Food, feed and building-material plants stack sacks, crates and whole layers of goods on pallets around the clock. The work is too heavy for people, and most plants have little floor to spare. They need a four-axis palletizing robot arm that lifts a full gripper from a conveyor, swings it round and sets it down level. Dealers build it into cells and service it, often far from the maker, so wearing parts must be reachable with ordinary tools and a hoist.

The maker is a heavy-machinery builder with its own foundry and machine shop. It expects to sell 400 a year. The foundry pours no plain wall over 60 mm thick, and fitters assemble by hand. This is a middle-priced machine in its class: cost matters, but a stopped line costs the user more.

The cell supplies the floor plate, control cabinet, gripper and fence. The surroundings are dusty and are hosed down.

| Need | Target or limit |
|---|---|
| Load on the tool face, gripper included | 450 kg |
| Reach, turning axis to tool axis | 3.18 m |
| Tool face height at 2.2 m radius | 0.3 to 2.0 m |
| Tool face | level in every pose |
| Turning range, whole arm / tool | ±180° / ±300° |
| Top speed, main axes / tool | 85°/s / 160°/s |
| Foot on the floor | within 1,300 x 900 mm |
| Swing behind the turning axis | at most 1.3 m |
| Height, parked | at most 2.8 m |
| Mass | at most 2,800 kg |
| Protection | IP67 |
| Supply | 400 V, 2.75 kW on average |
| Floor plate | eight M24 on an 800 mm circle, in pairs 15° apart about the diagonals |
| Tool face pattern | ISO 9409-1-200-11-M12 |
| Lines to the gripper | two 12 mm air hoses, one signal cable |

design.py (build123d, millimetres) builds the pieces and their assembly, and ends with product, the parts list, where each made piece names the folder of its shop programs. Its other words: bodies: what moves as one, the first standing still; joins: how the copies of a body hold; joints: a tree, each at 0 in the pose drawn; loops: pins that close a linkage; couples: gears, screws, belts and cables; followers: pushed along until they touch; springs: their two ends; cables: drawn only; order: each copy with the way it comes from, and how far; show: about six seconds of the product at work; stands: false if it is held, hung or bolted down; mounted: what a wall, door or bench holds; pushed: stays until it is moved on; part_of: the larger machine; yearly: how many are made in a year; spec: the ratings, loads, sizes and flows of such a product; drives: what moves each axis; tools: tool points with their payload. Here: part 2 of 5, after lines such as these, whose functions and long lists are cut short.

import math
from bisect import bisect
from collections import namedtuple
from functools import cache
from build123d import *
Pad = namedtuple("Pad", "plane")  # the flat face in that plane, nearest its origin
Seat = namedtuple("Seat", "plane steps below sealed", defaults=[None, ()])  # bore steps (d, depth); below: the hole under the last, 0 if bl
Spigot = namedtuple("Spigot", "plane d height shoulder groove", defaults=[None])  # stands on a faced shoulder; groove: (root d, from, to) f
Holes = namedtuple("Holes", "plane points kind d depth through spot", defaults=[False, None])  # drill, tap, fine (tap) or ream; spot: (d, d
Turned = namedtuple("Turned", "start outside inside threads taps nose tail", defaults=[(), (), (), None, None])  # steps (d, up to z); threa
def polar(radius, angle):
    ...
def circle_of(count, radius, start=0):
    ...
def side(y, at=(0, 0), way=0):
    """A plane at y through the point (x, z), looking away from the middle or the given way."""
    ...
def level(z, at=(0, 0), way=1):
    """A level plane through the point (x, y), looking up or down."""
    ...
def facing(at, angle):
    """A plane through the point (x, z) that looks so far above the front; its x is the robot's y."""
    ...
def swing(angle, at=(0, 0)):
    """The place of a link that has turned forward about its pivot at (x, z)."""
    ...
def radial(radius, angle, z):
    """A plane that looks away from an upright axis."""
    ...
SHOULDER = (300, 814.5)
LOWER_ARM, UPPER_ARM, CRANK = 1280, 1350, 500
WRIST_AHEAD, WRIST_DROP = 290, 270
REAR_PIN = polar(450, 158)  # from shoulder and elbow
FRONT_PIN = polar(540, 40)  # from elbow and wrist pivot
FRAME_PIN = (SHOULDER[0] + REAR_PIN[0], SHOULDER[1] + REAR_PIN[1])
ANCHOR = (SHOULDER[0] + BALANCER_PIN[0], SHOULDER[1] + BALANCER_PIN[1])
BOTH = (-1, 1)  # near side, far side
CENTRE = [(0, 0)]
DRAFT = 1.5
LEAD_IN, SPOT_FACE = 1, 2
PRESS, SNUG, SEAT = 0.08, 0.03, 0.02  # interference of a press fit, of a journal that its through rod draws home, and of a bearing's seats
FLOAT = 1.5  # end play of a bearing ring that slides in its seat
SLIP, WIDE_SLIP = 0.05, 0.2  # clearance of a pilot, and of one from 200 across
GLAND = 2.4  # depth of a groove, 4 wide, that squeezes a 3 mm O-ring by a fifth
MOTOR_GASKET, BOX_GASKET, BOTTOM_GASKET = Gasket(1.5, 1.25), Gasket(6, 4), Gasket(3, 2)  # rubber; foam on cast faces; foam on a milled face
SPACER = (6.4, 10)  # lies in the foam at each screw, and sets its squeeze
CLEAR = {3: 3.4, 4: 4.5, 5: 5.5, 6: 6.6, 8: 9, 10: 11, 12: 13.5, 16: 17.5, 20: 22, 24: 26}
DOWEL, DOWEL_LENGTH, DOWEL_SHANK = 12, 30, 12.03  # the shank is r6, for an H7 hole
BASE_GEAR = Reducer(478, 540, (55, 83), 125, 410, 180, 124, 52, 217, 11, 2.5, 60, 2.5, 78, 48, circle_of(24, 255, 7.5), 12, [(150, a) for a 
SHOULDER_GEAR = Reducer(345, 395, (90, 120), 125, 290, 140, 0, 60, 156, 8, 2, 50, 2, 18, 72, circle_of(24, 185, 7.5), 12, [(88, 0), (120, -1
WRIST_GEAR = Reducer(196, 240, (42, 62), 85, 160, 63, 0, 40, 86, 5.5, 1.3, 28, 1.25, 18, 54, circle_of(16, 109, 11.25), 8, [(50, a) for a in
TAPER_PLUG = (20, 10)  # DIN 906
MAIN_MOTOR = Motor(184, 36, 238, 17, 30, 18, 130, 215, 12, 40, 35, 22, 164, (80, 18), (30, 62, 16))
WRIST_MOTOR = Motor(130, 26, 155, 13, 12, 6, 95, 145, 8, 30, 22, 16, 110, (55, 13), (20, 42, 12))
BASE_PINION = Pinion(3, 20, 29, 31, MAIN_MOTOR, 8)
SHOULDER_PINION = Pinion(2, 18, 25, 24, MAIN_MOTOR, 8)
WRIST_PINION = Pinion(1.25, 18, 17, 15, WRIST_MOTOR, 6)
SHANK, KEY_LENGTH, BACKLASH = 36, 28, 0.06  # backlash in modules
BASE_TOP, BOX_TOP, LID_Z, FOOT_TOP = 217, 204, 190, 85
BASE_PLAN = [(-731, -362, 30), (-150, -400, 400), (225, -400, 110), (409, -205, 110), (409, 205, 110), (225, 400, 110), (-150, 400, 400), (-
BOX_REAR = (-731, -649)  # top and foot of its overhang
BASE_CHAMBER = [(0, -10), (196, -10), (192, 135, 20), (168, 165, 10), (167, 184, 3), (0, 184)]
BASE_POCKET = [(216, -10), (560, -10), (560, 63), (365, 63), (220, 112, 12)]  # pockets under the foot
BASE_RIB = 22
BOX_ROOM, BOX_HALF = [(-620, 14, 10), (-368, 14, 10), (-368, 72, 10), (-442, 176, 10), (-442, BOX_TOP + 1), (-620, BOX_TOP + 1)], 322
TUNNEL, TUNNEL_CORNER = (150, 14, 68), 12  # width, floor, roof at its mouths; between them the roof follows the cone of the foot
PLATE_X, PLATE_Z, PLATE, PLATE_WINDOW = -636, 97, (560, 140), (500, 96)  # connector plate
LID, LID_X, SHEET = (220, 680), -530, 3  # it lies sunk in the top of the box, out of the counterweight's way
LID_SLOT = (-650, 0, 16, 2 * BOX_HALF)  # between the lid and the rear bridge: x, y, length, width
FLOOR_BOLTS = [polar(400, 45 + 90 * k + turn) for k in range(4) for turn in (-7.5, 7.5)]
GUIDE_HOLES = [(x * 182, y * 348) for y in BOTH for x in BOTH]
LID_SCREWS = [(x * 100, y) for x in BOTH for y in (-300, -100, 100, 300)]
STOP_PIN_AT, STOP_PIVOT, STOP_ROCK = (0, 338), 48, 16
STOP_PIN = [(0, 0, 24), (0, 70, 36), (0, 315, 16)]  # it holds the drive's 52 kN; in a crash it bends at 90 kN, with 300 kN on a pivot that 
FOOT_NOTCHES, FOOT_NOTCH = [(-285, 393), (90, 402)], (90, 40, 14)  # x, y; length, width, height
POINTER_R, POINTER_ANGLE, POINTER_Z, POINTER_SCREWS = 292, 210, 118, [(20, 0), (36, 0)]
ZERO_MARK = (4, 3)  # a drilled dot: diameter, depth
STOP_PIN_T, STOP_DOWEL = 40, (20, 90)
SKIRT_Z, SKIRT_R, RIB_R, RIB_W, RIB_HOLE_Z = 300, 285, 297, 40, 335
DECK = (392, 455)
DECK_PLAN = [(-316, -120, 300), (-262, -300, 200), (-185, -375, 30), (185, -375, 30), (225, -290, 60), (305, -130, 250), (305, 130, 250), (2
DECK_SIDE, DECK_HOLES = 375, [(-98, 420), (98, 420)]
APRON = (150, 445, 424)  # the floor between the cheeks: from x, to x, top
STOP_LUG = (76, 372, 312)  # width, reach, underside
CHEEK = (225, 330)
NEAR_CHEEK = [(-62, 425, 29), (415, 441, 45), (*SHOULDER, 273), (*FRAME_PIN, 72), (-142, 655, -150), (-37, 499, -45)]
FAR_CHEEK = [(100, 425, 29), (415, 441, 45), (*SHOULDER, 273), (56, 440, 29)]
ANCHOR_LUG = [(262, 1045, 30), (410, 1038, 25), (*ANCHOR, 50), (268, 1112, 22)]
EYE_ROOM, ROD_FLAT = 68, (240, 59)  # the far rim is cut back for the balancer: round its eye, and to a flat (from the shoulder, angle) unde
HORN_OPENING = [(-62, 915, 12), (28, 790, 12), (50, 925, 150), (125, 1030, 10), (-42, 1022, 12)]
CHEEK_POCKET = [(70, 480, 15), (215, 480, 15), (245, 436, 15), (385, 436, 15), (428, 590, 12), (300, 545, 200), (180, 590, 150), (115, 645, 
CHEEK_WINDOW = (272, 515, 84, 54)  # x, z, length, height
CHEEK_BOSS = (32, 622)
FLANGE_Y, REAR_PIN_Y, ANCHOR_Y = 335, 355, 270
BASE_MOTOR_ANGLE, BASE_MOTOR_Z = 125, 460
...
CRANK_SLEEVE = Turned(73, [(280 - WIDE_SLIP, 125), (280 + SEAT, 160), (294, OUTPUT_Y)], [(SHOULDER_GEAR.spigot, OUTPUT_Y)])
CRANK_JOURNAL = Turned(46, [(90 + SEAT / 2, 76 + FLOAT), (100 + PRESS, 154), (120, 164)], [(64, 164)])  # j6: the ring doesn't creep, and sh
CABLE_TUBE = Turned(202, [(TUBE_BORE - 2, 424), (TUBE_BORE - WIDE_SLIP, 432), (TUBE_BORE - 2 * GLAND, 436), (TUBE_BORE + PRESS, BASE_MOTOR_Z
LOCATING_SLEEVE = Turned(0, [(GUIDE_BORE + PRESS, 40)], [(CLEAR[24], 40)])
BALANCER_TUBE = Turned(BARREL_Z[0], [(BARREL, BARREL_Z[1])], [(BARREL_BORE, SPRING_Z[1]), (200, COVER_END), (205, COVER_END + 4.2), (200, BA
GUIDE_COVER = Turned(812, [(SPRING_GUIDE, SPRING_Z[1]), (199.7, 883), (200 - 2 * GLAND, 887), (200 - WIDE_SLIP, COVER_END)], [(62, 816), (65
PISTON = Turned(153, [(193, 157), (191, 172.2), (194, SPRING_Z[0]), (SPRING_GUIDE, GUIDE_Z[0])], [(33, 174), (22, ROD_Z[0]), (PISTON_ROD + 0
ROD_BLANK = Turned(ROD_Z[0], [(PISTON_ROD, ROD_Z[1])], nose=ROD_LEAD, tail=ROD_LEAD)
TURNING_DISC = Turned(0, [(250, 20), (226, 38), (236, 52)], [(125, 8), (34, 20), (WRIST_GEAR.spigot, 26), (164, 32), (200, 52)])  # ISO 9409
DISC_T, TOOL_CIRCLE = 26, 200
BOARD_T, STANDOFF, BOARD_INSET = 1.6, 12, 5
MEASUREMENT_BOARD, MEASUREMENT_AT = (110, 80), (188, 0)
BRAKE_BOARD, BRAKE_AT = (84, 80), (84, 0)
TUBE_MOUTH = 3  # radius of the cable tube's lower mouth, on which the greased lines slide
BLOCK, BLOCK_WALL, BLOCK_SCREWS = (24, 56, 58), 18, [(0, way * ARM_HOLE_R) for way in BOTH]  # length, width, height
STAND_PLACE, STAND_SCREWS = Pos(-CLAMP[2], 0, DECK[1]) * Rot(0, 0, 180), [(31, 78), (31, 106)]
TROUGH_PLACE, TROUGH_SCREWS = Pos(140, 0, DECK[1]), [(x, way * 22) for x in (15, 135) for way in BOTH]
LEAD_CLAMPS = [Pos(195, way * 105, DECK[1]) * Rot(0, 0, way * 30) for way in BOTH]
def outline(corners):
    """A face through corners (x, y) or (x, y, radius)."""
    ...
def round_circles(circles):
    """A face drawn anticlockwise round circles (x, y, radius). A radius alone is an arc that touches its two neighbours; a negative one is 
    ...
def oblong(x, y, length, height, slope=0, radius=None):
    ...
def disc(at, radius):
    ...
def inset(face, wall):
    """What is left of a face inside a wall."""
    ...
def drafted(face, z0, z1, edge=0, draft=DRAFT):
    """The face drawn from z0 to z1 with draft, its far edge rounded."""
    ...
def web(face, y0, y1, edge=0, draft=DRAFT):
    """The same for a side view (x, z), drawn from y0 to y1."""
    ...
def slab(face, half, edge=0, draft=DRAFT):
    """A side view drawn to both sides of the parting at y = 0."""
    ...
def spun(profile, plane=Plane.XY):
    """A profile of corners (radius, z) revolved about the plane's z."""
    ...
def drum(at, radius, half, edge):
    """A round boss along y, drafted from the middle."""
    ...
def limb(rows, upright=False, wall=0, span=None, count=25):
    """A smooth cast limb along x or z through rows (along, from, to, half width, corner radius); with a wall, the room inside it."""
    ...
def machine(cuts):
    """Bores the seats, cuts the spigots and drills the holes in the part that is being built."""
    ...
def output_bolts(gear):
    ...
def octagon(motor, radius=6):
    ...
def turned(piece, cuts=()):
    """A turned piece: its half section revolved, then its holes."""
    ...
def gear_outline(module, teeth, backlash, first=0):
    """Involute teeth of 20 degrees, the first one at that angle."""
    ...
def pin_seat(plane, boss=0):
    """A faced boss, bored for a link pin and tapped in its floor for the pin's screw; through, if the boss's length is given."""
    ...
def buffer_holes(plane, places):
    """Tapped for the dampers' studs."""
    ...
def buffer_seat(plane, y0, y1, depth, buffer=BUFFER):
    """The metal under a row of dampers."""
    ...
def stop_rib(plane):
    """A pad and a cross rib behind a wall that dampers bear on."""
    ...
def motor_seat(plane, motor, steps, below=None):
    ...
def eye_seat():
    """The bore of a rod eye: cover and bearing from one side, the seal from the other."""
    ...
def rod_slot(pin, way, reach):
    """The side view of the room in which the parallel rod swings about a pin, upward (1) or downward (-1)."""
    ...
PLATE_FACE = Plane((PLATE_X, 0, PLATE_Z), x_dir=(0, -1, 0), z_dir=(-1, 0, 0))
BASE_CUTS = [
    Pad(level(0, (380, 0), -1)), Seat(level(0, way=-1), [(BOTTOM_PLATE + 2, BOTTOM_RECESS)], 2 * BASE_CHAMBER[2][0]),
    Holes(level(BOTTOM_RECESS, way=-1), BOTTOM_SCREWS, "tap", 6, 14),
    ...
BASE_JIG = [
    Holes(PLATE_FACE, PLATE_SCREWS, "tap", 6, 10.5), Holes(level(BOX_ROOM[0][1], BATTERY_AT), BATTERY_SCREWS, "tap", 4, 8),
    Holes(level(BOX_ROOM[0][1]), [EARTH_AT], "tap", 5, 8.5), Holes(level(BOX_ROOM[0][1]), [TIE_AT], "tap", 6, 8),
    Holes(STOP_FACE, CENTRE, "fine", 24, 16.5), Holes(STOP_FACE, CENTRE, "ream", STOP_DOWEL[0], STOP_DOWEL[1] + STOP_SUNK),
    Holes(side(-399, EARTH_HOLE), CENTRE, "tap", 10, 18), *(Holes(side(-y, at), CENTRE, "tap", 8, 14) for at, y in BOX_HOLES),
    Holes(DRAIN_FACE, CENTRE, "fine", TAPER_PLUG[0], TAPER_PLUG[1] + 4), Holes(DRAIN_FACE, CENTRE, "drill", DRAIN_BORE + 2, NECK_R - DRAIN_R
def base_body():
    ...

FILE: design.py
def base_rooms():
    with BuildPart() as inside:
        add(slab(outline(BOX_ROOM), BOX_HALF, draft=0))
        add(drafted(oblong(LID_X + 20, 0, LID[0] + 46, LID[1] + 6, radius=8), BOX_TOP + 2, LID_Z))  # open to the front, where water runs off
        add(drafted(oblong(*LID_SLOT, radius=6), BOX_TOP + 2, LID_Z - 20, draft=0))
        add(Plane.YZ * drafted(oblong(0, sum(TUNNEL[1:]) / 2, TUNNEL[0], TUNNEL[2] - TUNNEL[1], radius=TUNNEL_CORNER), -400, -150, draft=0))
        add(spun(BASE_CHAMBER))
        add(PLATE_FACE * drafted(oblong(0, 0, *PLATE_WINDOW, radius=6), 5, -40, draft=0))
        add(PLATE_FACE * drafted(oblong(0, -31, 2 * BOX_HALF + 20, 220, radius=14), 130, 0, 6, draft=0))  # porch under the rear bridge
        add(slab(outline([(BOX_REAR[1], 0), (BOX_REAR[0], BASE_TOP), (-790, BASE_TOP), (-790, -30), (BOX_REAR[1], -30)]), 400, draft=0))
    with BuildPart() as vault:
        add(drafted(oblong(-260, 0, 120, TUNNEL[0] - 30, radius=12), TUNNEL[2] - 1, BASE_TOP))
        add(spun(BASE_POCKET), mode=Mode.INTERSECT)
    with BuildPart() as pockets:
        with BuildSketch(level(BASE_POCKET[0][1])):
            add(inset(outline(BASE_PLAN), BASE_RIB + 8))
            with Locations((BOX_ROOM[1][0] + BASE_RIB, 0)):
                Rectangle(500, 900, align=(Align.MAX, Align.CENTER), mode=Mode.SUBTRACT)
            with PolarLocations(350, 8):
                Rectangle(400, BASE_RIB, mode=Mode.SUBTRACT)
            add([oblong(-280, 0, 300, TUNNEL[0] + 2 * BASE_RIB, radius=10), oblong(*STOP_PIN_AT, 104, 116, radius=8),
                 *(disc(at, 29) for at in FLOOR_BOLTS), *(disc(at, 38) for at in GUIDE_HOLES)], mode=Mode.SUBTRACT)
        extrude(amount=BASE_TOP)
        add(spun(BASE_POCKET), mode=Mode.INTERSECT)
    flank = STOP_ROCK + math.degrees(math.asin((STOP_PIN[1][2] - STOP_PIN[0][2]) / STOP_PIN[1][1]))
    socket = round_circles([(0, -2, STOP_PIN[0][2] + 1), (0, 70, STOP_PIN[0][2] + 70 * math.sin(math.radians(flank)))])
    notches = [drafted(oblong(x, way * y, *FOOT_NOTCH[:2], radius=8), -1, FOOT_NOTCH[2], 4) for x, y in FOOT_NOTCHES for way in BOTH]
    return [inside.part, vault.part, Pos(*STOP_PIN_AT, STOP_PIVOT) * slab(socket, STOP_PIN_T / 2 + 1, draft=0), *pockets.solids(), *notches]


def make_base():
    with BuildPart() as base:
        add(base_body())
        add(base_rooms(), mode=Mode.SUBTRACT)
        machine(BASE_CUTS + BASE_JIG)
    return base.part


CASE_Y = OUTPUT_Y + SHOULDER_GEAR.flange_z[0]
RIBS = range(0, 360, 15)
RIB_HOLE_R = RIB_R - (DECK[0] - RIB_HOLE_Z) * math.tan(math.radians(DRAFT))  # on the drafted face
RIM_FACES = [Plane(swing(90 - RIM_HOLE[0], SHOULDER) * Pos(0, way * RIM_HOLE[1], RIM_BOSS[0])) for way in BOTH]
FRAME_CUTS = [
    Pad(level(SKIRT_Z, way=-1)), Seat(level(SKIRT_Z, way=-1), [(BASE_GEAR.body, 40)], 2 * GEAR_ROOM[2][0], sealed=[0]),
    Holes(level(SKIRT_Z, way=-1), BASE_GEAR.case_screws, "tap", 12, 26),
    *motor_seat(level(BASE_MOTOR_Z, BASE_MOTOR_AT), MAIN_MOTOR, [(PINION_HOLE, 106)], 0),
    Pad(level(BASE_MOTOR_Z)), Seat(level(BASE_MOTOR_Z), [(TUBE_BORE, BASE_MOTOR_Z - GEAR_ROOM[-1][1])], sealed=[0]),
    Holes(level(DECK[1], OIL_FILLER), CENTRE, "fine", 20, DECK[1] - GEAR_ROOM[-1][1], True, (27, SPOT_FACE)),
    *(cut for way in BOTH for cut in (
        Pad(side(way * FLANGE_Y, SHOULDER)),
        Seat(side(way * FLANGE_Y, SHOULDER), [(FLANGE_PILOT[0], FLANGE_Y - CASE_Y), (SHOULDER_GEAR.body, FLANGE_Y - CHEEK[0])], sealed=[0, 1]),
        Holes(side(way * CASE_Y, SHOULDER), SHOULDER_GEAR.case_screws, "tap", 12, 23),
        Holes(side(way * FLANGE_Y, SHOULDER), FLANGE_SCREWS, "tap", 12, 27),
        Holes(side(way * DECK_SIDE), DECK_HOLES, "tap", 24, 36))),
    *pin_seat(side(-REAR_PIN_Y, FRAME_PIN), PIN_BOSS), *pin_seat(side(ANCHOR_Y, ANCHOR), ANCHOR_LUG_T),
    Holes(side(-FLANGE_Y, CHEEK_BOSS), CENTRE, "tap", 12, 18)]
FRAME_JIG = [
    *(Holes(radial(RIB_HOLE_R, a, RIB_HOLE_Z), CENTRE, "tap", 12, 18) for a in RIBS if a != 270),  # for extra stops
    Holes(radial(RIB_R - 2, POINTER_ANGLE, SKIRT_Z + 13), CENTRE, "drill", *ZERO_MARK),
    *(Holes(side(way * FLANGE_Y, (SHOULDER[0] + x, SHOULDER[1] + z)), CENTRE, "ream", DOWEL, FLANGE_Y - CHEEK[0], True) for way, (x, z) in zip(BOTH, ZERO_BORES)),
    buffer_holes(ARM_REST, ARM_REST_Y), buffer_holes(HEEL_REST, HEEL_REST_Y), buffer_holes(WING_REST, WING_REST_Y), buffer_holes(LEDGE_REST, LEDGE_REST_Y),
    Holes(OIL_LEVEL, CENTRE, "fine", TAPER_PLUG[0], TAPER_PLUG[1] + 4), Holes(OIL_LEVEL, CENTRE, "drill", 18, -OIL_LEVEL.origin.X - GEAR_ROOM[4][0] + 5, True),
    Holes(Plane(STAND_PLACE), STAND_SCREWS, "tap", 8, 14), Holes(Plane(TROUGH_PLACE), TROUGH_SCREWS, "tap", 6, 13), *(Holes(Plane(place), CENTRE, "tap", 12, 14) for place in LEAD_CLAMPS),
    *(Holes(face, CENTRE, "tap", 20, 30) for face in RIM_FACES)]


def frame_body():
    middle = CHEEK[0] + 12
    with BuildPart() as frame:
        add([drafted(outline(DECK_PLAN), *DECK, 14), drafted(disc((0, 0), SKIRT_R), DECK[0], SKIRT_Z),
             *(Rot(0, 0, a) * drafted(oblong(RIB_R - 20, 0, 40, RIB_W, radius=8), DECK[0], SKIRT_Z + 4, 3) for a in RIBS if a != 270),
             drafted(oblong(0, 50 - STOP_LUG[1], STOP_LUG[0], 100, radius=10), DECK[0], STOP_LUG[2], 5)])
        add([web(round_circles(shape), way * middle, way * y, edge) for way, shape in ((-1, NEAR_CHEEK), (1, FAR_CHEEK)) for y, edge in zip(CHEEK, (8, 24))])
        for relief in (disc(ANCHOR, EYE_ROOM), Pos(*SHOULDER) * oblong(*polar(ROD_FLAT[0] + 30, ROD_FLAT[1]), 60, 300, ROD_FLAT[1], 10)):
            add(web(relief, FLANGE_Y, ANCHOR_Y - 7), mode=Mode.SUBTRACT)
        add([slab(outline([(APRON[0], DECK[0] + 7), (APRON[1] - 18, DECK[0] + 7, 10), (APRON[1], APRON[2], 5), (APRON[0], APRON[2])]), middle + 4, draft=0),
             *(web(outline(FRONT_POST), way * POST_Y, way * middle, draft=0) for way in BOTH),
             *(Plane.YZ * drafted(outline([(way * y, z) for y, z in POST_GUSSET[0]]), *POST_GUSSET[1:], draft=0) for way in BOTH),
             web(round_circles(ANCHOR_LUG), ANCHOR_Y - 4, ANCHOR_Y - ANCHOR_LUG_T, 6)])
        inner, stem = WING_REST_Y[0] - BUFFER[0] / 2, WING_REST.offset(-20).origin
        add([buffer_seat(WING_REST, inner, middle + 4, 36), drafted(oblong(stem.X, (WING_POST_Y + middle) / 2, 44, middle - WING_POST_Y, radius=20), DECK[1] - 5, stem.Z),
             *(swing(CRANK_STOPS[1], SHOULDER) * web(outline(shape), y, LEDGE_Y[1], draft=0) for shape, y in ((LEDGE, LEDGE_Y[0]), (LEDGE_STAY, CHEEK[0] - 1)))])
        add([*(face * drafted(disc((0, 0), RIM_BOSS[1]), -16, 0, 3) for face in RIM_FACES), *(web(Pos(*SHOULDER) * disc(at, EAR_R), 5 - CHEEK[1], 1 - FLANGE_Y, 2) for at in CHEEK_EARS)])
        add([*(web(disc(SHOULDER, FLANGE_D / 2 + margin), way * (CHEEK[1] - 5), way * FLANGE_Y) for way, margin in zip(BOTH, (2, -3))),
             web(disc(ANCHOR, 38), ANCHOR_Y - 10, ANCHOR_Y), web(disc(FRAME_PIN, 56), 40 - CHEEK[1], -REAR_PIN_Y, 5),
             web(oblong(*CHEEK_BOSS, 44, 56, radius=12), 40 - CHEEK[1], -FLANGE_Y, 3),
             drafted(oblong(*BASE_MOTOR_AT, MAIN_MOTOR.square + 2, MAIN_MOTOR.square + 2, radius=16), DECK[1] - 20, BASE_MOTOR_Z),
             drafted(disc((0, 0), TUBE_BORE / 2 + 7), DECK[1] - 5, BASE_MOTOR_Z)])
        add(drafted(oblong(0, 48 - STOP_LUG[1], 44, 52, radius=12), STOP_LUG[2] - 1, DECK[0] - 4, 6, 2), mode=Mode.SUBTRACT)
    return frame.part


def frame_rooms():
    with BuildPart() as hollows:
        for way, shape, solid in ((-1, NEAR_CHEEK, disc(polar(245, RIM_HOLE[0]), 26)), (1, FAR_CHEEK, disc(polar(273, ROD_FLAT[1] - 7), 215))):
            with BuildSketch(Plane.XZ.offset(-way * sum(CHEEK) / 2)):
                add(inset(round_circles(shape), CHEEK_WALL + 2))
                add([disc(SHOULDER, CHEEK_RING), oblong(200, CHEEK_FLOOR - 50, 900, 100, radius=1), Pos(*SHOULDER) * solid], mode=Mode.SUBTRACT)
            extrude(amount=(CHEEK[1] - CHEEK[0]) / 2 - CHEEK_WALL, both=True)
        add([web(disc(FRAME_PIN, 60), -CHEEK[1], PIN_BOSS - REAR_PIN_Y), web(disc(CHEEK_BOSS, 20), -CHEEK[1], 30 - CHEEK[1], 4)], mode=Mode.SUBTRACT)
        add([web(outline(HORN_OPENING), 1 - CHEEK[0], -CHEEK[0] - 25), web(outline(CHEEK_POCKET), CHEEK[1] + 1, CHEEK[0] + 25),
             *(web(oblong(*CHEEK_WINDOW), way * (CHEEK[1] + 2), way * (CHEEK[0] - 2), draft=0) for way in BOTH)])
    post = inset(outline([corner[:2] for corner in (*FRONT_POST[:4], (FRONT_POST[0][0], FRONT_POST[3][1]))]), POST_WALL)
    return [spun(GEAR_ROOM), *hollows.solids(), *(web(post, way * (POST_Y - 1), way * CHEEK[0], draft=0) for way in BOTH)]


def make_frame():
    with BuildPart() as frame:
        add(frame_body())
        add(frame_rooms(), mode=Mode.SUBTRACT)
        machine(FRAME_CUTS + FRAME_JIG)
    return frame.part


FLANGE_CUTS = [
    Spigot(level(0, way=-1), FLANGE_PILOT[0] - WIDE_SLIP, FLANGE_PILOT[1], FLANGE_D, (FLANGE_PILOT[0] - 2 * GLAND, 4, 8)),
    *motor_seat(level(FLANGE_BOSS[1]), MAIN_MOTOR, [(PINION_HOLE, FLANGE_BOSS[1] - 10)]),
    Holes(level(FLANGE_SCALLOP[1] + SPOT_FACE), FLANGE_SCREWS, "drill", CLEAR[12], FLANGE_SCALLOP[1] + SPOT_FACE, True, (20, SPOT_FACE)),
    Holes(level(FLANGE_T), OIL_PLUGS, "fine", 20, FLANGE_T - 10, True, (27, SPOT_FACE))]


def motor_flange_body():
    radius, (boss, high), (pilot, deep) = FLANGE_D / 2, FLANGE_BOSS, FLANGE_PILOT
    with BuildPart() as flange:
        add(spun([(0, 10), (pilot / 2 - 9, 10, 2), (pilot / 2 - 8, -deep), (pilot / 2 + 1, -deep), (pilot / 2 + 1, 0), (radius, 0), (radius - 1, FLANGE_T, 5), (boss / 2 + 3, FLANGE_T, 6), (boss / 2, high), (0, high)]))
        scallop = drafted(oblong(math.hypot(*FLANGE_SCREWS[0]) + 15, 0, 30 + FLANGE_SCALLOP[0], FLANGE_SCALLOP[0]), FLANGE_T + 1, FLANGE_SCALLOP[1] + SPOT_FACE, 3, 5)
        add([Rot(0, 0, math.degrees(math.atan2(y, x))) * scallop for x, y in FLANGE_SCREWS], mode=Mode.SUBTRACT)
    return flange.part


def make_motor_flange():
    with BuildPart() as flange:
        add(motor_flange_body())
        machine(FLANGE_CUTS)
    return flange.part


BLOCK_PADS = [Plane((x, 0, z), x_dir=(0, 0, 1), z_dir=(-1, 0, 0)) for x, z in BACK_PADS]

LOWER_ARM_CUTS = [
    Pad(side(-OUTPUT_Y)), Seat(side(-OUTPUT_Y), [(SHOULDER_GEAR.spigot, 16), (100, OUTPUT_Y - LEG_Y)]),
    Holes(side(-OUTPUT_Y), output_bolts(SHOULDER_GEAR), "tap", 16, OUTPUT_Y - LEG_RECESS[2][1], True), Holes(side(-OUTPUT_Y), [SHOULDER_GEAR.dowel], "ream", DOWEL, 16),
    Pad(side(HUB_Y)), Seat(side(HUB_Y), [(B61856.outside + SEAT, 38 + FLOAT), (330, HUB_Y - LEG_Y)]),
    *(cut for way in BOTH for cut in (Pad(side(way * FORK_Y, (0, LOWER_ARM))), Seat(side(way * FORK_Y, (0, LOWER_ARM)), [(90, FORK_Y - FORK_GAP)])))]
LOWER_ARM_JIG = [
    buffer_holes(TAIL_REST, TAIL_REST_Y), *(Holes(pad, BLOCK_SCREWS, "drill", CLEAR[8], BLOCK_WALL, True) for pad in BLOCK_PADS),
    Holes(side(FORK_Y, (0, LOWER_ARM)), COLLAR_SCREWS, "tap", 10, 22), Holes(side(-LUG_Y, ZERO_BORES[0]), CENTRE, "ream", DOWEL, 16)]


def block_seat(pad):
    """The flat inside a wall on which a harness block stands."""
    return pad * drafted(oblong(0, 0, BLOCK[0] + 8, BLOCK[1] + 8, radius=6), -5, -BLOCK_WALL, 2)


def lower_arm_body():
    with BuildPart() as arm:
        add(limb(LOWER_ROWS, upright=True))
        add([drum((0, 0), HUB_R, HUB_Y, 18), drum((0, LOWER_ARM), FORK_R, FORK_Y, 10)])
        add([web(disc((0, 0), SHOULDER_GEAR.carrier / 2 + 3), 10 - HUB_Y, -OUTPUT_Y), swing(-ARM_STOPS[0]) * web(outline(HEEL), -LEG_Y, -LUG_Y, 4, 0),
             buffer_seat(ARM_FRONT, *(way * (LOWER_ROWS[1][3] - 2) for way in BOTH), 45, WIDE_BUFFER),
             buffer_seat(TAIL_REST, *(y + way * BUFFER[0] / 2 for way, y in zip(BOTH, TAIL_REST_Y)), STOP_RIB[1]),
             buffer_seat(ARM_PAD, *(y + way * BUFFER[0] / 2 for way, y in zip(BOTH, CRANK_REST_Y)), 48),
             *(pad * drafted(oblong(0, 0, 78, 36, 90), -7, 0, draft=45) for pad in BLOCK_PADS)])
    return arm.part


def lower_arm_rooms():
    front = LOWER_ROWS[1][2] - FRONT_WALL[0]
    with BuildPart() as room:
        add(limb(LOWER_ROWS, upright=True, wall=LOWER_WALL, span=(HUB_R - 10, LOWER_ARM - FORK_DEPTH - 22), count=15))
        add([*map(block_seat, BLOCK_PADS), TAIL_REST * drafted(oblong(0, -10, 2 * FORK_Y, 200, radius=20), 40, -LOWER_WALL - 6, 6, 0), stop_rib(TAIL_REST), stop_rib(ARM_BACK),
             slab(outline([(front, 0), (front + 60, 0), (front + 60, FRONT_WALL[1] + 120), (front, FRONT_WALL[1], 30)]), FORK_Y, draft=0),
             slab(outline(RELIEF_WALL), FORK_Y, draft=0)], mode=Mode.SUBTRACT)
        add([TAIL_REST * drafted(oblong(0, -35, 2 * FORK_GAP - 4, 190, radius=10), 60, 0, 8, 0), slab(outline(FORK_RELIEF), KEEL_Y + 2, RELIEF_CORNER, 0),
             *(facing(at, 180) * drafted(oblong(0, 0, *BACK_HOLE[::-1], 90), -22, 10, draft=0) for at in BACK_HOLES)])
        add([slab(outline(HUB_GAP), LEG_Y, draft=0), Plane.YZ * drafted(outline(ARCH), front - 20, front + 60, draft=0), spun(LEG_RECESS, side(0, way=-1)),
             drafted(oblong(front - 61, 0, 120, 210, radius=30), 64, HUB_R + 4, draft=0),  # the harness enters here
             FORK_EXIT_AT * drafted(oblong(0, 0, *FORK_EXIT), -25, 50, draft=0),  # and leaves here
             Plane.YZ * drafted(oblong(0, LOWER_ARM, 2 * FORK_GAP, 2 * FORK_DEPTH, radius=30), -150, 170, draft=0)])
    return [room.part]


def make_lower_arm():
    with BuildPart() as arm:
        add(lower_arm_body())
        add(lower_arm_rooms(), mode=Mode.SUBTRACT)
        machine(LOWER_ARM_CUTS + LOWER_ARM_JIG)
    return arm.part


SHELF_FACE = Plane(Pos(SHELF_AT[0], 0, SHELF_AT[1]) * Rot(0, SHELF_TILT, 0))
FORK_CUTS = [cut for way in BOTH for cut in (Pad(side(way * PRONG_Y, (-CRANK, 0))), Seat(side(way * PRONG_Y, (-CRANK, 0)), [(PIN_HEAD[0] + 2, PIN_HEAD[1]), (70, PRONG_Y - PRONG_GAP)]))]
LOCK_FACE = side(-PRONG_Y, (PIN_LOCK[0] - CRANK, PIN_LOCK[1]))
CRANK_CUTS = [
    Pad(side(-CRANK_Y)), Seat(side(-CRANK_Y), [(B6218.outside - SEAT, 32), (146, 36)], CRANK_CORE),
    Pad(side(CRANK_Y)), Seat(side(CRANK_Y), [(280, CRANK_Y - CRANK_SLEEVE.start)], CRANK_CORE),
    Holes(side(CRANK_SLEEVE.start), output_bolts(SHOULDER_GEAR), "tap", 16, CRANK_SLEEVE.start - CRANK_HOLLOW[1], True), Holes(side(CRANK_SLEEVE.start), [SHOULDER_GEAR.dowel], "ream", DOWEL, 16),
    *FORK_CUTS, Pad(SHELF_FACE), Holes(SHELF_FACE, WEIGHT_BOLTS, "tap", 16, 32),
    buffer_holes(CRANK_REST, CRANK_REST_Y), Holes(side(LUG_Y, ZERO_BORES[1]), CENTRE, "ream", DOWEL, 16),
    Holes(LOCK_FACE, CENTRE, "tap", 8, 17), Holes(side(-CRANK_PAD_Y, CRANK_PAD), [(0, way * 14) for way in BOTH], "tap", 8, 14)]


def crank_body():
    inner, outer = CRANK_HOLLOW[1] + 3, CRANK_Y - 2
    root = oblong(WING[0], WING[1] + WING_FLARE / 2 + 1, WING[2] + 2 * WING_FLARE, WING[3] + WING_FLARE - 2, radius=WING_FLARE + 8)
    with BuildPart() as crank:
        add(slab(round_circles(CRANK_SIDE), CRANK_WEB, 14))
        add([drum((0, 0), CRANK_HUB, CRANK_Y, 2), drum((-CRANK, 0), 70, PRONG_Y, 8)])
        add(SHELF_FACE * slab(outline(SHELF), PRONG_Y - 2, 5))
        add(SHELF_FACE * drafted(oblong(SHELF_PAD[0], 0, *SHELF_PAD[1:], radius=8), -10, 0))
        add([web(outline(WING_ROOT), inner, outer, 6), web(root, inner + 2, outer + 1, draft=0), web(root, outer + 1, outer + WING_FLARE + 3, draft=45)])
        add([web(oblong(*WING, radius=8), inner, LUG_Y, 4, 0), buffer_seat(CRANK_REST, *(y + way * BUFFER[0] / 2 for way, y in zip(BOTH, CRANK_REST_Y)), 48),
             web(oblong(*CRANK_PAD, 56, 28, 90), 10 - CRANK_WEB, -CRANK_PAD_Y, 2)])
    return crank.part


def crank_rooms():
    with BuildPart() as slot:
        add([slab(rod_slot(-CRANK, 1, (75, 190)), PRONG_GAP, draft=0), slab(disc((-CRANK, 0), ROD_EYE_R + 8), PRONG_GAP, draft=0),
             web(outline(CRANK_CHANNEL), *CRANK_HOLLOW, draft=0), slab(disc((0, 0), CRANK_CORE / 2), CRANK_Y + 6, draft=0),
             web(inset(round_circles(CRANK_SIDE), CRANK_WALL), *CRANK_HOLLOW, draft=0)])
        add([slab(oblong(*wall, radius=8), CRANK_WEB, draft=0) for wall in (WING_RIB, CRANK_FLOOR)], mode=Mode.SUBTRACT)
    return [slot.part]


def make_crank():
    with BuildPart() as crank:
        add(crank_body())
        add(crank_rooms(), mode=Mode.SUBTRACT)
        machine(CRANK_CUTS)
    return crank.part


TONGUE_FACE = Plane(SHELF_FACE.location * Rot(180, 0, 0))
TONGUE_GRIP = 72
COUNTERWEIGHT_CUTS = [Pad(TONGUE_FACE), Holes(SHELF_FACE.offset(92), WEIGHT_BOLTS, "drill", CLEAR[16], 92, True, (26, 92 - TONGUE_GRIP))]


def counterweight_body():
    lean = WEIGHT_Y[0] * math.tan(math.radians(DRAFT))
    middle = outline(WEIGHT_MIDDLE).center()
    shoulder = [tuple(Vector(c) + (middle - Vector(c)).normalized() * 1.4 * lean)[:2] for c in WEIGHT_MIDDLE]
    sections = ((-WEIGHT_Y[1], WEIGHT_END), (-WEIGHT_Y[0], shoulder), (0, WEIGHT_MIDDLE), (WEIGHT_Y[0], shoulder), (WEIGHT_Y[1], WEIGHT_END))
    with BuildPart() as weight:
        loft([Plane.XZ.offset(y) * outline([(*c, WEIGHT_CORNER) for c in corners]) for y, corners in sections], ruled=True)
        fillet([edge for face in weight.faces().filter_by(Axis.Y) for edge in face.edges()], 12)
        add(SHELF_FACE * slab(outline(TONGUE), PRONG_Y - 2, 5))
        add(SHELF_FACE * drafted(oblong(SHELF_PAD[0], 0, SHELF_PAD[1] - 10, SHELF_PAD[2], radius=8), 10, 0))
    return weight.part


def counterweight_rooms():
    with BuildPart() as rooms:
        for y in WEIGHT_SLOTS:
            share = max(0, (abs(y) + WEIGHT_SLOT / 2 - WEIGHT_Y[0]) / (WEIGHT_Y[1] - WEIGHT_Y[0]))
            corners = [Vector(a) + (Vector(b) - Vector(a)) * share for a, b in zip(WEIGHT_MIDDLE, WEIGHT_END)]
            with BuildSketch(Plane.XZ.offset(y)):
                add([inset(outline([(c.X, c.Y) for c in corners]), WEIGHT_WALL), oblong((corners[2].X + corners[3].X) / 2 + 12, -200, 170, 44, 80)])
                if not y:
                    add(Pos(0, -WEIGHT_WALL) * rod_slot(-CRANK, 1, (600, 20)), mode=Mode.SUBTRACT)
            extrude(amount=WEIGHT_SLOT / 2, both=True)
        add([slab(rod_slot(-CRANK, 1, (600, 20)), PRONG_GAP, draft=0), SHELF_FACE * slab(oblong(60, 0, 60, 60, radius=5), PRONG_GAP, draft=0)])
    return rooms.solids()


def make_counterweight():
    with BuildPart() as weight:
        add(counterweight_body())
        add(counterweight_rooms(), mode=Mode.SUBTRACT)
        machine(COUNTERWEIGHT_CUTS)
    return weight.part


PARALLEL_ROD_CUTS = [cut for z in (0, LOWER_ARM) for cut in (
    Pad(side(-ROD_EYE_Y, (0, z))), Seat(side(-ROD_EYE_Y, (0, z)), [(B22212.outside - SEAT, ROD_EYE_Y + B22212.width / 2), (100, 2 * ROD_EYE_Y)]), Pad(side(ROD_EYE_Y, (0, z))))]


def parallel_rod_body():
    hollow, neck = ROD_SHANK[0] / 2 + 150, 120
    flanks = [(0, 0, ROD_EYE_R - 2), (hollow, neck, -150), (hollow, LOWER_ARM - neck, -150), (0, LOWER_ARM, ROD_EYE_R - 2), (-hollow, LOWER_ARM - neck, -150), (-hollow, neck, -150)]
    with BuildPart() as rod:
        add(slab(round_circles(flanks), ROD_SHANK[1], 18))
        add([drum((0, z), ROD_EYE_R, ROD_EYE_Y, 3) for z in (0, LOWER_ARM)])
        flute = oblong(0, LOWER_ARM / 2, LOWER_ARM - 190, ROD_FLUTE[0], 90)
        add([web(flute, way * (ROD_SHANK[1] + 1), way * (ROD_SHANK[1] - ROD_FLUTE[1]), 12, 45) for way in BOTH], mode=Mode.SUBTRACT)
    return rod.part


def make_parallel_rod():
    with BuildPart() as rod:
        add(parallel_rod_body())
        machine(PARALLEL_ROD_CUTS)
    return rod.part


NEAR_PADS, FAR_PADS = ([Plane(swing(ARM_HOLE_LEAN, at) * Pos(0, way * y, 0) * Rot(-90 * way, 0, 0)) for at, y in ARM_HOLES] for way in BOTH)
UPPER_ARM_CUTS = [*FORK_CUTS, *(cut for way in BOTH for cut in (
    Pad(side(way * KEEL_Y)), Seat(side(way * KEEL_Y), [(B30214.outside - SEAT, 38), (112, KEEL_Y - KEEL_GAP)]),
    Pad(side(way * TIP_Y, (UPPER_ARM, 0))), Seat(side(way * TIP_Y, (UPPER_ARM, 0)), [(B30210.outside - SEAT, 32), (80, 36)], TIP_CORE))),
    *(Holes(pad, BLOCK_SCREWS, "tap", 12, 24, True) for pad in NEAR_PADS), *(Holes(pad, BLOCK_SCREWS, "drill", CLEAR[8], BLOCK_WALL, True) for pad in FAR_PADS),
    *(Holes(side(y, at), CENTRE, "tap", 10, 20, True) for at, _, y in TAPPED_BOSSES)]


def upper_arm_body():
    with BuildPart() as arm:
        add(limb(UPPER_ROWS, count=31))
        add(limb(TAIL_BAND, count=7))
        add([slab(round_circles(KEEL), KEEL_Y - 4, 8), drum((0, 0), 76, KEEL_Y, 1), drum((-CRANK, 0), TAIL_R, PRONG_Y, 8), drum((UPPER_ARM, 0), TIP_R, TIP_Y, 8),
             *(web(oblong(*at, 72, 34, 90 - ARM_HOLE_LEAN), way * (y - 10), way * y, 2) for at, y in ARM_HOLES for way in BOTH),
             *(web(disc(at, radius), y - math.copysign(9, y), y, 2) for at, radius, y in ARM_BOSSES + TAPPED_BOSSES)])
    return arm.part


def upper_arm_rooms():
    with BuildPart() as room:
        add(limb(UPPER_ROWS, wall=UPPER_WALL, span=(-415, UPPER_ARM - 70), count=27))
        add(slab(disc((0, 0), KEEL[0][2] - 3), KEEL_Y, draft=0), mode=Mode.SUBTRACT)  # metal round the elbow bearings
        add([*map(block_seat, FAR_PADS), stop_rib(TAIL_UNDER)], mode=Mode.SUBTRACT)
        add([*(slab(oblong(*window), 150, draft=0) for window in ARM_WINDOWS),
             drafted(oblong(5, 0, 250, 2 * KEEL_GAP, radius=25), -140, 110, draft=0),  # the harness passes between the bearings
             slab(oblong(UPPER_ARM - 45, 11, 192, 100, -14), 38, draft=0), slab(disc((UPPER_ARM, 0), TIP_CORE / 2), TIP_Y - 20, draft=0),
             drafted(oblong(CABLE_EXIT[0], 0, *CABLE_EXIT[1:], radius=30), -120, 10, draft=0), slab(outline(EXIT_NOSE), CABLE_EXIT[2] / 2 - 1, draft=0),
             Plane(Pos(BACK_WINDOW[0], 0, BACK_WINDOW[1]) * Rot(0, -48, 0)) * drafted(oblong(0, 0, *BACK_WINDOW[2:], radius=30), -45, 60, draft=0)])
    with BuildPart() as slot:
        add([slab(rod_slot(-CRANK, -1, (150, 170)), PRONG_GAP, draft=0), slab(disc((-CRANK, 0), ROD_EYE_R + 8), PRONG_GAP, draft=0)])
    return [room.part, slot.part]


def make_upper_arm():
    with BuildPart() as arm:
        add(upper_arm_body())
        add(upper_arm_rooms(), mode=Mode.SUBTRACT)
        machine(UPPER_ARM_CUTS)
    return arm.part


TRIANGLE_SHOULDERS = (239, 289)  # y of the two bearings' outer rings
TRIANGLE_CUTS = [
    Pad(side(-TRIANGLE_Y[2])), Seat(side(-TRIANGLE_Y[2]), [(B32014.outside - SEAT, TRIANGLE_Y[2] - TRIANGLE_SHOULDERS[1]), (100, TRIANGLE_Y[2] - TRIANGLE_SHOULDERS[0])]),
    Pad(side(-TRIANGLE_HUB_Y, way=1)), Seat(side(-TRIANGLE_HUB_Y, way=1), [(B32014.outside - SEAT, TRIANGLE_SHOULDERS[0] - TRIANGLE_HUB_Y)], 92),
    *pin_seat(side(-REAR_PIN_Y, REAR_PIN)), *pin_seat(side(-TRIANGLE_Y[0], FRONT_PIN, 1))]
TRIANGLE_PARTING = 19 - TRIANGLE_Y[1]


def triangle_body():
    inner, outer, hub = TRIANGLE_Y
    with BuildPart() as link:
        add([web(round_circles(TRIANGLE), TRIANGLE_PARTING, -outer, 18), web(round_circles(TRIANGLE), TRIANGLE_PARTING, -inner - 4, 4)])
        add([web(disc(at, radius), TRIANGLE_PARTING, -y, edge) for at, radius, y, edge in (
            ((0, 0), 80, hub, 5), ((0, 0), 76, TRIANGLE_HUB_Y, 3), (REAR_PIN, 52, REAR_PIN_Y, 4), (FRONT_PIN, 44, inner, 0), (FRONT_PIN, 33, outer + 4, 2))])
        add(web(outline(TRIANGLE_FIELD), 1 - outer, -outer - FIELD_RISE, draft=60))
        add([*(web(outline(panel), -outer - 1, 4 - outer, 3, 50) for panel in TRIANGLE_PANELS),
             *(web(pocket, -inner, TRIANGLE_PARTING + 0.5, 6, 2) for pocket in (*map(outline, TRIANGLE_POCKETS), disc(REAR_PIN, 36)))], mode=Mode.SUBTRACT)
        add(web(oblong(*TRIANGLE_WINDOW, radius=16), -outer - FIELD_RISE - 1, TRIANGLE_PARTING + 1, draft=3), mode=Mode.SUBTRACT)
    return link.part


def make_triangle():
    with BuildPart() as link:
        add(triangle_body())
        machine(TRIANGLE_CUTS)
    return link.part


WRIST_UNDER, WRIST_TOP = level(WRIST_RING[1], (WRIST_AHEAD, 0), -1), level(WRIST_MOTOR_Z, (WRIST_AHEAD, 0))
WRIST_FILLER, WRIST_MARK = (facing((WRIST_AHEAD + WRIST_RING[0], z), 0) for z in (WRIST_OIL_Z, WRIST_MARK_Z))
WRIST_CUTS = [
    *(cut for way in BOTH for cut in (Pad(side(way * HORN_Y[2])), Seat(side(way * HORN_Y[2]), [(65, HORN_Y[2] - HORN_Y[0])]))),
    *pin_seat(side(-HORN_Y[2], FRONT_PIN), HORN_Y[2] - HORN_Y[0]), Holes(WRIST_CLAMP, CENTRE, "tap", 12, 15),
    Pad(WRIST_UNDER), Seat(WRIST_UNDER, [(WRIST_GEAR.body, 20), (172, 54), (WRIST_PINION_HOLE, WRIST_MOTOR_Z - WRIST_RING[1] - 6)], sealed=[0]), Holes(WRIST_UNDER, WRIST_GEAR.case_screws, "tap", 8, 17),
    *motor_seat(WRIST_TOP, WRIST_MOTOR, [], WRIST_PINION_HOLE - 8), *(Holes(side(HORN_Y[1], at), CENTRE, "tap", 8, 14) for at in BRACKET_SCREWS),
    Holes(WRIST_FILLER, CENTRE, "fine", 20, 20, spot=(27, 3)), Holes(WRIST_FILLER, CENTRE, "drill", 18, 46), Holes(WRIST_MARK, CENTRE, "drill", *ZERO_MARK)]


def horn_inside():
    """The inner half of the horn, with its leaning face."""
    inner, (foot, angle, blend) = HORN_Y[0], HORN_LEAN
    rise, out = polar(FRONT_PIN[1], angle)
    with BuildPart() as half:
        add(web(round_circles(HORN), -HORN_PARTING, 2 - inner))
        with BuildSketch(Plane.YZ):
            add(outline([(-inner, WRIST_RING[1]), (0, WRIST_RING[1]), (0, foot + rise), (-inner - out, foot + rise), (-inner, foot, blend)]))
        extrude(amount=2 * WRIST_AHEAD, both=True, mode=Mode.SUBTRACT)
        faces = [face for face in half.faces() if face.normal_at().Y > 0.9]
        fillet([edge for edge in half.edges() if sum(edge in face.edges() for face in faces) == 1], 5)
    return half.part


def wrist_housing_body():
    (inner, outer, boss), (radius, under, top) = HORN_Y, WRIST_RING
    with BuildPart() as housing:
        add(spun([(0, under), (radius - 6, under), (radius, under + 20), (radius - 1, top, 10), (0, top)], level(0, (WRIST_AHEAD, 0))))
        add([web(round_circles(HORN), -HORN_PARTING, -outer, 14), horn_inside(), *(web(round_circles(STRAP), HORN_PARTING, y, edge) for y, edge in ((outer, 14), (inner, 5)))])
        add([*(web(disc((0, 0), 58), way * HORN_PARTING, way * boss) for way in BOTH), web(disc(FRONT_PIN, 52), -HORN_PARTING, -boss),
             drafted(oblong(WRIST_AHEAD, 0, WRIST_MOTOR.square + 2, WRIST_MOTOR.square + 2, radius=14), top - 5, WRIST_MOTOR_Z)])
        add(web(outline(HORN_PANEL), -outer - 1, 16 - outer, 5, 20), mode=Mode.SUBTRACT)
    return housing.part


def wrist_housing_rooms():
    return [web(outline(HORN_RECESS), 1 - HORN_Y[0], 28 - HORN_Y[1], 8, 3)]


def make_wrist_housing():
    with BuildPart() as housing:
        add(wrist_housing_body())
        add(wrist_housing_rooms(), mode=Mode.SUBTRACT)
        machine(WRIST_CUTS)
    return housing.part


EYE_END = Plane.YZ.offset(EYE_REACH)
ROD_EYE_CUTS = [*eye_seat(), Pad(EYE_END), Seat(EYE_END, [(LINK_TUBE[0] + 0.2, EYE_SOCKET)], 0), Holes(side(-EYE_SLEEVE / 2, (EYE_PIN, 0)), CENTRE, "drill", DOWEL, EYE_SLEEVE, True)]


def rod_eye_body():
    with BuildPart() as eye:
        add(drum((0, 0), EYE_R, EYE_W / 2, 5))
        add(slab(round_circles([(0, 0, 56), (85, -72, -40), (135, -12, 20), (135, 12, 20), (85, 72, -40)]), 24, 16))
        add(spun([(0, 112), (20, 112), (EYE_SLEEVE / 2, 140, 20), (EYE_SLEEVE / 2, EYE_REACH), (0, EYE_REACH)], Plane.YZ.rotated((20, 0, 0))))
    return eye.part


def make_rod_eye():
    with BuildPart() as eye:
        add(rod_eye_body())
        machine(ROD_EYE_CUTS)
    return eye.part


HEAD_FACE = Plane.YZ.offset(BARREL_Z[0] + 10)
BALANCER_HEAD_CUTS = [Pad(HEAD_FACE), Spigot(Plane.YZ.offset(BARREL_Z[0]), BARREL_BORE - 0.4, 10, BARREL), *eye_seat()]
BALANCER_HEAD_JIG = [Holes(HEAD_FACE, JACK_HOLES, "tap", 12, HEAD_FACE.origin.X - HEAD_TOP + 2, True)]


def balancer_head_body():
    with BuildPart() as head:
        add(drum((0, 0), EYE_R, EYE_W / 2, 5))
        add(slab(round_circles([(0, 0, 58), (HEAD_TOP - 6, -62, 14), (HEAD_TOP - 6, 62, 14)]), 22, 8))
        add(spun([(0, HEAD_TOP - 4), (BARREL / 2 - 0.5, HEAD_TOP, 8), (BARREL / 2, BARREL_Z[0]), (BARREL_BORE / 2 + 1, BARREL_Z[0]), (BARREL_BORE / 2 + 1, BARREL_Z[0] + 10), (0, BARREL_Z[0] + 10)], Plane.YZ.rotated((20, 0, 0))))
    return head.part


def make_balancer_head():
    with BuildPart() as head:
        add(balancer_head_body())
        machine(BALANCER_HEAD_CUTS + BALANCER_HEAD_JIG)
    return head.part


PISTON_EYE_CUTS = [*eye_seat(), Pad(Plane.YZ.offset(EYE_NECK)), Holes(Plane.YZ.offset(EYE_NECK), CENTRE, "tap", 24, 36)]


def piston_eye_body():
    with BuildPart() as eye:
        add(drum((0, 0), EYE_R, EYE_W / 2, 5))
        add(spun([(0, 40), (24, 40), (24, 66, 15), (PISTON_ROD / 2, 82, 15), (PISTON_ROD / 2, EYE_NECK), (0, EYE_NECK)], Plane.YZ.rotated((20, 0, 0))))
    return eye.part


def make_piston_eye():
    with BuildPart() as eye:
        add(piston_eye_body())
        machine(PISTON_EYE_CUTS)
    return eye.part


def cover_screws(motor):
    return circle_of(4, motor.square / 2 + 1, 30)


def cover_cuts(motor):
    return [Pad(level(0, (motor.square / 2 - 3, 0), -1)), Holes(level(motor.cover), cover_screws(motor), "drill", CLEAR[5], motor.cover, True, (10, motor.cover - motor.grip))]


def cover_body(motor):
    with BuildPart() as cover:
        add(drafted(outline(octagon(motor, 10)), 0, motor.cover, 4, 2))
        add(drafted(disc((0, 0), motor.stator / 2), 0, motor.cover - 5, 6, 3), mode=Mode.SUBTRACT)
    return cover.part


def make_motor_cover(motor=MAIN_MOTOR):
    with BuildPart() as cover:
        add(cover_body(motor))
        machine(cover_cuts(motor))
    return cover.part


def make_wrist_motor_cover():
    return make_motor_cover(WRIST_MOTOR)


# ==== Turned pieces
def make_link_pin():
    return turned(LINK_PIN)


def make_support_washer():
    return turned(SUPPORT_WASHER)


def make_eye_cover():
    return turned(EYE_COVER)

def make_elbow_journal():
    return turned(ELBOW_JOURNAL)


BALANCER_JOURNAL_CUTS = [Holes(level(FORK_Y + COLLAR[1]), COLLAR_SCREWS, "drill", CLEAR[10], COLLAR[1], True)]


def make_balancer_journal():
    return turned(BALANCER_JOURNAL, BALANCER_JOURNAL_CUTS)


def make_elbow_spacer():
    return turned(ELBOW_SPACER)


def make_wrist_spacer():
    return turned(WRIST_SPACER)


def make_wrist_journal():
    return turned(WRIST_JOURNAL)


CAP_SUNK = WRIST_CAP.outside[0][0] / 2 - CAP_SCREW_R
WRIST_CAP_CUTS = [cut for lock in CAP_LOCKS for cut in (Holes(lock.offset(CAP_SUNK), CENTRE, "drill", CLEAR[6], CAP_SUNK), Holes(lock, CENTRE, "tap", 6, CAP_SCREW - 2, True))]


def make_wrist_cap():
    return turned(WRIST_CAP, WRIST_CAP_CUTS)


def make_elbow_cap():
    return turned(ELBOW_CAP)


def make_triangle_cap():
    return turned(TRIANGLE_CAP)


def make_rod_pin():
    return turned(ROD_PIN)


def make_pin_sleeve():
    return turned(PIN_SLEEVE)


def make_retaining_ring():
    return turned(RETAINING_RING)


CRANK_SLEEVE_CUTS = [
    Holes(level(OUTPUT_Y), output_bolts(SHOULDER_GEAR), "drill", CLEAR[16], OUTPUT_Y - CRANK_SLEEVE.start, True),
    Holes(level(OUTPUT_Y, SHOULDER_GEAR.dowel), CENTRE, "ream", DOWEL, 16), Holes(level(CRANK_SLEEVE.start, SHOULDER_GEAR.dowel, -1), CENTRE, "ream", DOWEL, 16)]


def make_crank_sleeve():
    return turned(CRANK_SLEEVE, CRANK_SLEEVE_CUTS)


def make_crank_journal():
    return turned(CRANK_JOURNAL)


def make_cable_tube():
    bore, end = CABLE_TUBE.inside[0][0] / 2, CABLE_TUBE.start
    with BuildPart() as tube:
        add(turned(CABLE_TUBE))
        add(spun([(0, end - 1), (bore + TUBE_MOUTH, end - 1), (bore + TUBE_MOUTH, end), (bore, end, TUBE_MOUTH), (bore, end + TUBE_MOUTH), (0, end + TUBE_MOUTH)]), mode=Mode.SUBTRACT)
    return tube.part


def make_locating_sleeve():
    return turned(LOCATING_SLEEVE)


def barrel_lead_in(mouth):
    """The two ends (radius, z) of the cone that narrows from that z to the guide cover's seat."""
    (length, angle), seat = BARREL_LEAD, BALANCER_TUBE.inside[1][0] / 2
    return (seat + length * math.tan(math.radians(angle)), mouth), (seat, mouth - length)


def make_balancer_tube():
    with BuildPart() as tube:
        add(turned(BALANCER_TUBE))
        with BuildSketch(Plane.XZ):
            for wide, narrow in map(barrel_lead_in, (BARREL_Z[1], COVER_END)):
                Polygon((0, narrow[1]), narrow, wide, (0, wide[1]), align=None)
        revolve(axis=Axis.Z, mode=Mode.SUBTRACT)
    return tube.part


def make_guide_cover():
    return turned(GUIDE_COVER)


PISTON_CUTS = [Holes(level(PISTON.start, way=-1), circle_of(12, 69), "drill", 10, SPRING_Z[0] - PISTON.start, True)]  # the barrel is sealed, and its air passes the piston here


def make_piston():
    return turned(PISTON, PISTON_CUTS)


TURNING_DISC_CUTS = [
    Holes(level(0, way=-1), circle_of(12, TOOL_CIRCLE / 2)[1:], "tap", 12, 20), Holes(level(0, (TOOL_CIRCLE / 2, 0), -1), CENTRE, "ream", DOWEL, 14),
    Holes(level(8, way=-1), output_bolts(WRIST_GEAR), "drill", CLEAR[10], DISC_T - 8, True, (17, 9)), Holes(level(DISC_T, WRIST_GEAR.dowel), CENTRE, "ream", DOWEL, 16)]
DISC_MARK = Holes(radial(TURNING_DISC.outside[2][0] / 2, 0, 45), CENTRE, "drill", *ZERO_MARK)  # under the dot on the wrist housing at 0 degrees


def make_turning_disc():
    (rim, low), (_, high), (collar, _) = TURNING_DISC.outside
    with BuildPart() as flange:
        add(turned(TURNING_DISC, [*TURNING_DISC_CUTS, DISC_MARK]))
        chamfer([edge for edge in flange.edges().filter_by(GeomType.CIRCLE) if (round(2 * edge.radius), round(edge.arc_center.Z, 1)) in ((rim, low), (collar, high))], EDGE)
    return flange.part


PISTON_ROD_CUTS = [Holes(level(ROD_Z[0], way=-1), CENTRE, "tap", 20, 40), Holes(level(ROD_Z[1]), CENTRE, "tap", 24, 40),
                   Holes(radial(PISTON_ROD / 2, 0, GUIDE_PIN_Z), CENTRE, "drill", GUIDE_PIN[0], PISTON_ROD, True)]  # a bar through it holds the rod while the eye is tightened


def make_piston_rod():
    return turned(ROD_BLANK, PISTON_ROD_CUTS)


def key_width(motor):
    return 6 if motor.shank > 17 else 5  # DIN 6885


def pinion_blank(pinion):
    shoulder = pinion.width + pinion.neck
    neck = min(pinion.motor.shaft, int(pinion.module * (pinion.teeth - 2.5) - 0.3))
    return Turned(0, [(pinion.module * (pinion.teeth + 2), pinion.width), (neck, shoulder), (pinion.motor.shank - 0.01, shoulder + SHANK)], [(CLEAR[pinion.screw], shoulder + SHANK)])


def keyseat(pinion):
    """The floor of a pinion's keyseat, with x along the shank."""
    return Plane((pinion.motor.shank / 2 - key_width(pinion.motor) / 2 - 0.5, 0, pinion.width + pinion.neck + SHANK / 2), x_dir=(0, 0, 1), z_dir=(1, 0, 0))


def toothed(pinion):
    with BuildPart() as part:
        add(turned(pinion_blank(pinion)))
        with BuildSketch():
            Circle(pinion.module * (pinion.teeth / 2 + 2))
            add(gear_outline(pinion.module, pinion.teeth, BACKLASH * pinion.module), mode=Mode.SUBTRACT)
        extrude(amount=pinion.width, mode=Mode.SUBTRACT)
        with BuildSketch(keyseat(pinion)):
            SlotOverall(KEY_LENGTH, key_width(pinion.motor))
        extrude(amount=6, mode=Mode.SUBTRACT)
    return part.part


def make_base_pinion():
    return toothed(BASE_PINION)


def make_shoulder_pinion():
    return toothed(SHOULDER_PINION)


def make_wrist_pinion():
    return toothed(WRIST_PINION)


# ==== Tubes, springs and sheet
def link_tube(centres):
    """The tube of a levelling rod, along x from the centre of its first eye."""
    start = EYE_REACH - EYE_SOCKET
    with BuildPart() as tube:
        with BuildSketch(Plane.YZ.offset(start)):
            Circle(LINK_TUBE[0] / 2)
            Circle(LINK_TUBE[0] / 2 - LINK_TUBE[1], mode=Mode.SUBTRACT)
        extrude(amount=centres - 2 * start)
        with Locations(Plane.XZ), Locations((EYE_PIN, 0), (centres - EYE_PIN, 0)):
            Hole(DOWEL / 2)
    return tube.part


def make_lower_rod_tube():
    return link_tube(LOWER_ARM)


def make_upper_rod_tube():
    return link_tube(UPPER_ARM)


def sleeve(bore, outside, length):
    with BuildPart() as part:
        with BuildSketch():
            Circle(outside / 2)
            Circle(bore / 2, mode=Mode.SUBTRACT)
        extrude(amount=length)
    return part.part


SPRING_GUIDE_CUTS = [Holes(radial(SPRING_GUIDE / 2, 0, GUIDE_PIN_Z - GUIDE_Z[0]), CENTRE, "drill", GUIDE_PIN[0] + 0.5, SPRING_GUIDE, True)]


def make_spring_guide():
    with BuildPart() as guide:
        add(sleeve(SPRING_GUIDE - 2 * GUIDE_WALL, SPRING_GUIDE, GUIDE_Z[1] - GUIDE_Z[0]))
        machine(SPRING_GUIDE_CUTS)
    return guide.part


def fitted_spring(spring):
    return sleeve(spring.outside - 2 * spring.wire, spring.outside, SPRING_Z[1] - SPRING_Z[0])


def make_outer_spring():
    return fitted_spring(OUTER_SPRING)


def make_inner_spring():
    return fitted_spring(INNER_SPRING)


STOP_PIN_CUTS = [Holes(level(STOP_PIN_T), CENTRE, "drill", STOP_DOWEL[0] + 0.5, STOP_PIN_T, True)]


def make_stop_pin():
    with BuildPart() as pin:
        extrude(round_circles(STOP_PIN + STOP_PIN[1:2]), STOP_PIN_T)
        machine(STOP_PIN_CUTS)
    return pin.part


def cut_sheet(shape, thickness, holes=(), windows=()):
    """A flat piece with windows and round holes (points, d)."""
    with BuildPart() as part:
        with BuildSketch():
            add(shape)
            for window in windows:
                add(window, mode=Mode.SUBTRACT)
            for points, d in holes:
                with Locations(*points):
                    Circle(d / 2, mode=Mode.SUBTRACT)
        extrude(amount=thickness)
    return part.part


def about(at, points):
    return [(at[0] + x, at[1] + y) for x, y in points]


def board_holes(size):
    return [(x * (size[0] / 2 - BOARD_INSET), y * (size[1] / 2 - BOARD_INSET)) for x in BOTH for y in BOTH]


LID_FOAM, PLATE_FOAM = ((length - 1, width - 1) for length, width in (LID, PLATE))
BOARD_POSTS = about(MEASUREMENT_AT, board_holes(MEASUREMENT_BOARD)) + about(BRAKE_AT, board_holes(BRAKE_BOARD))


def make_base_lid():
    return cut_sheet(oblong(0, 0, *LID, radius=6), SHEET, [(LID_SCREWS, CLEAR[6])])


def make_lid_gasket():
    opening = oblong((BOX_ROOM[4][0] + BOX_ROOM[5][0]) / 2 - LID_X, 0, BOX_ROOM[4][0] - BOX_ROOM[5][0], 2 * BOX_HALF, radius=4)
    return cut_sheet(oblong(0, 0, *LID_FOAM, radius=5), BOX_GASKET.free, [(LID_SCREWS, SPACER[1])], [opening])
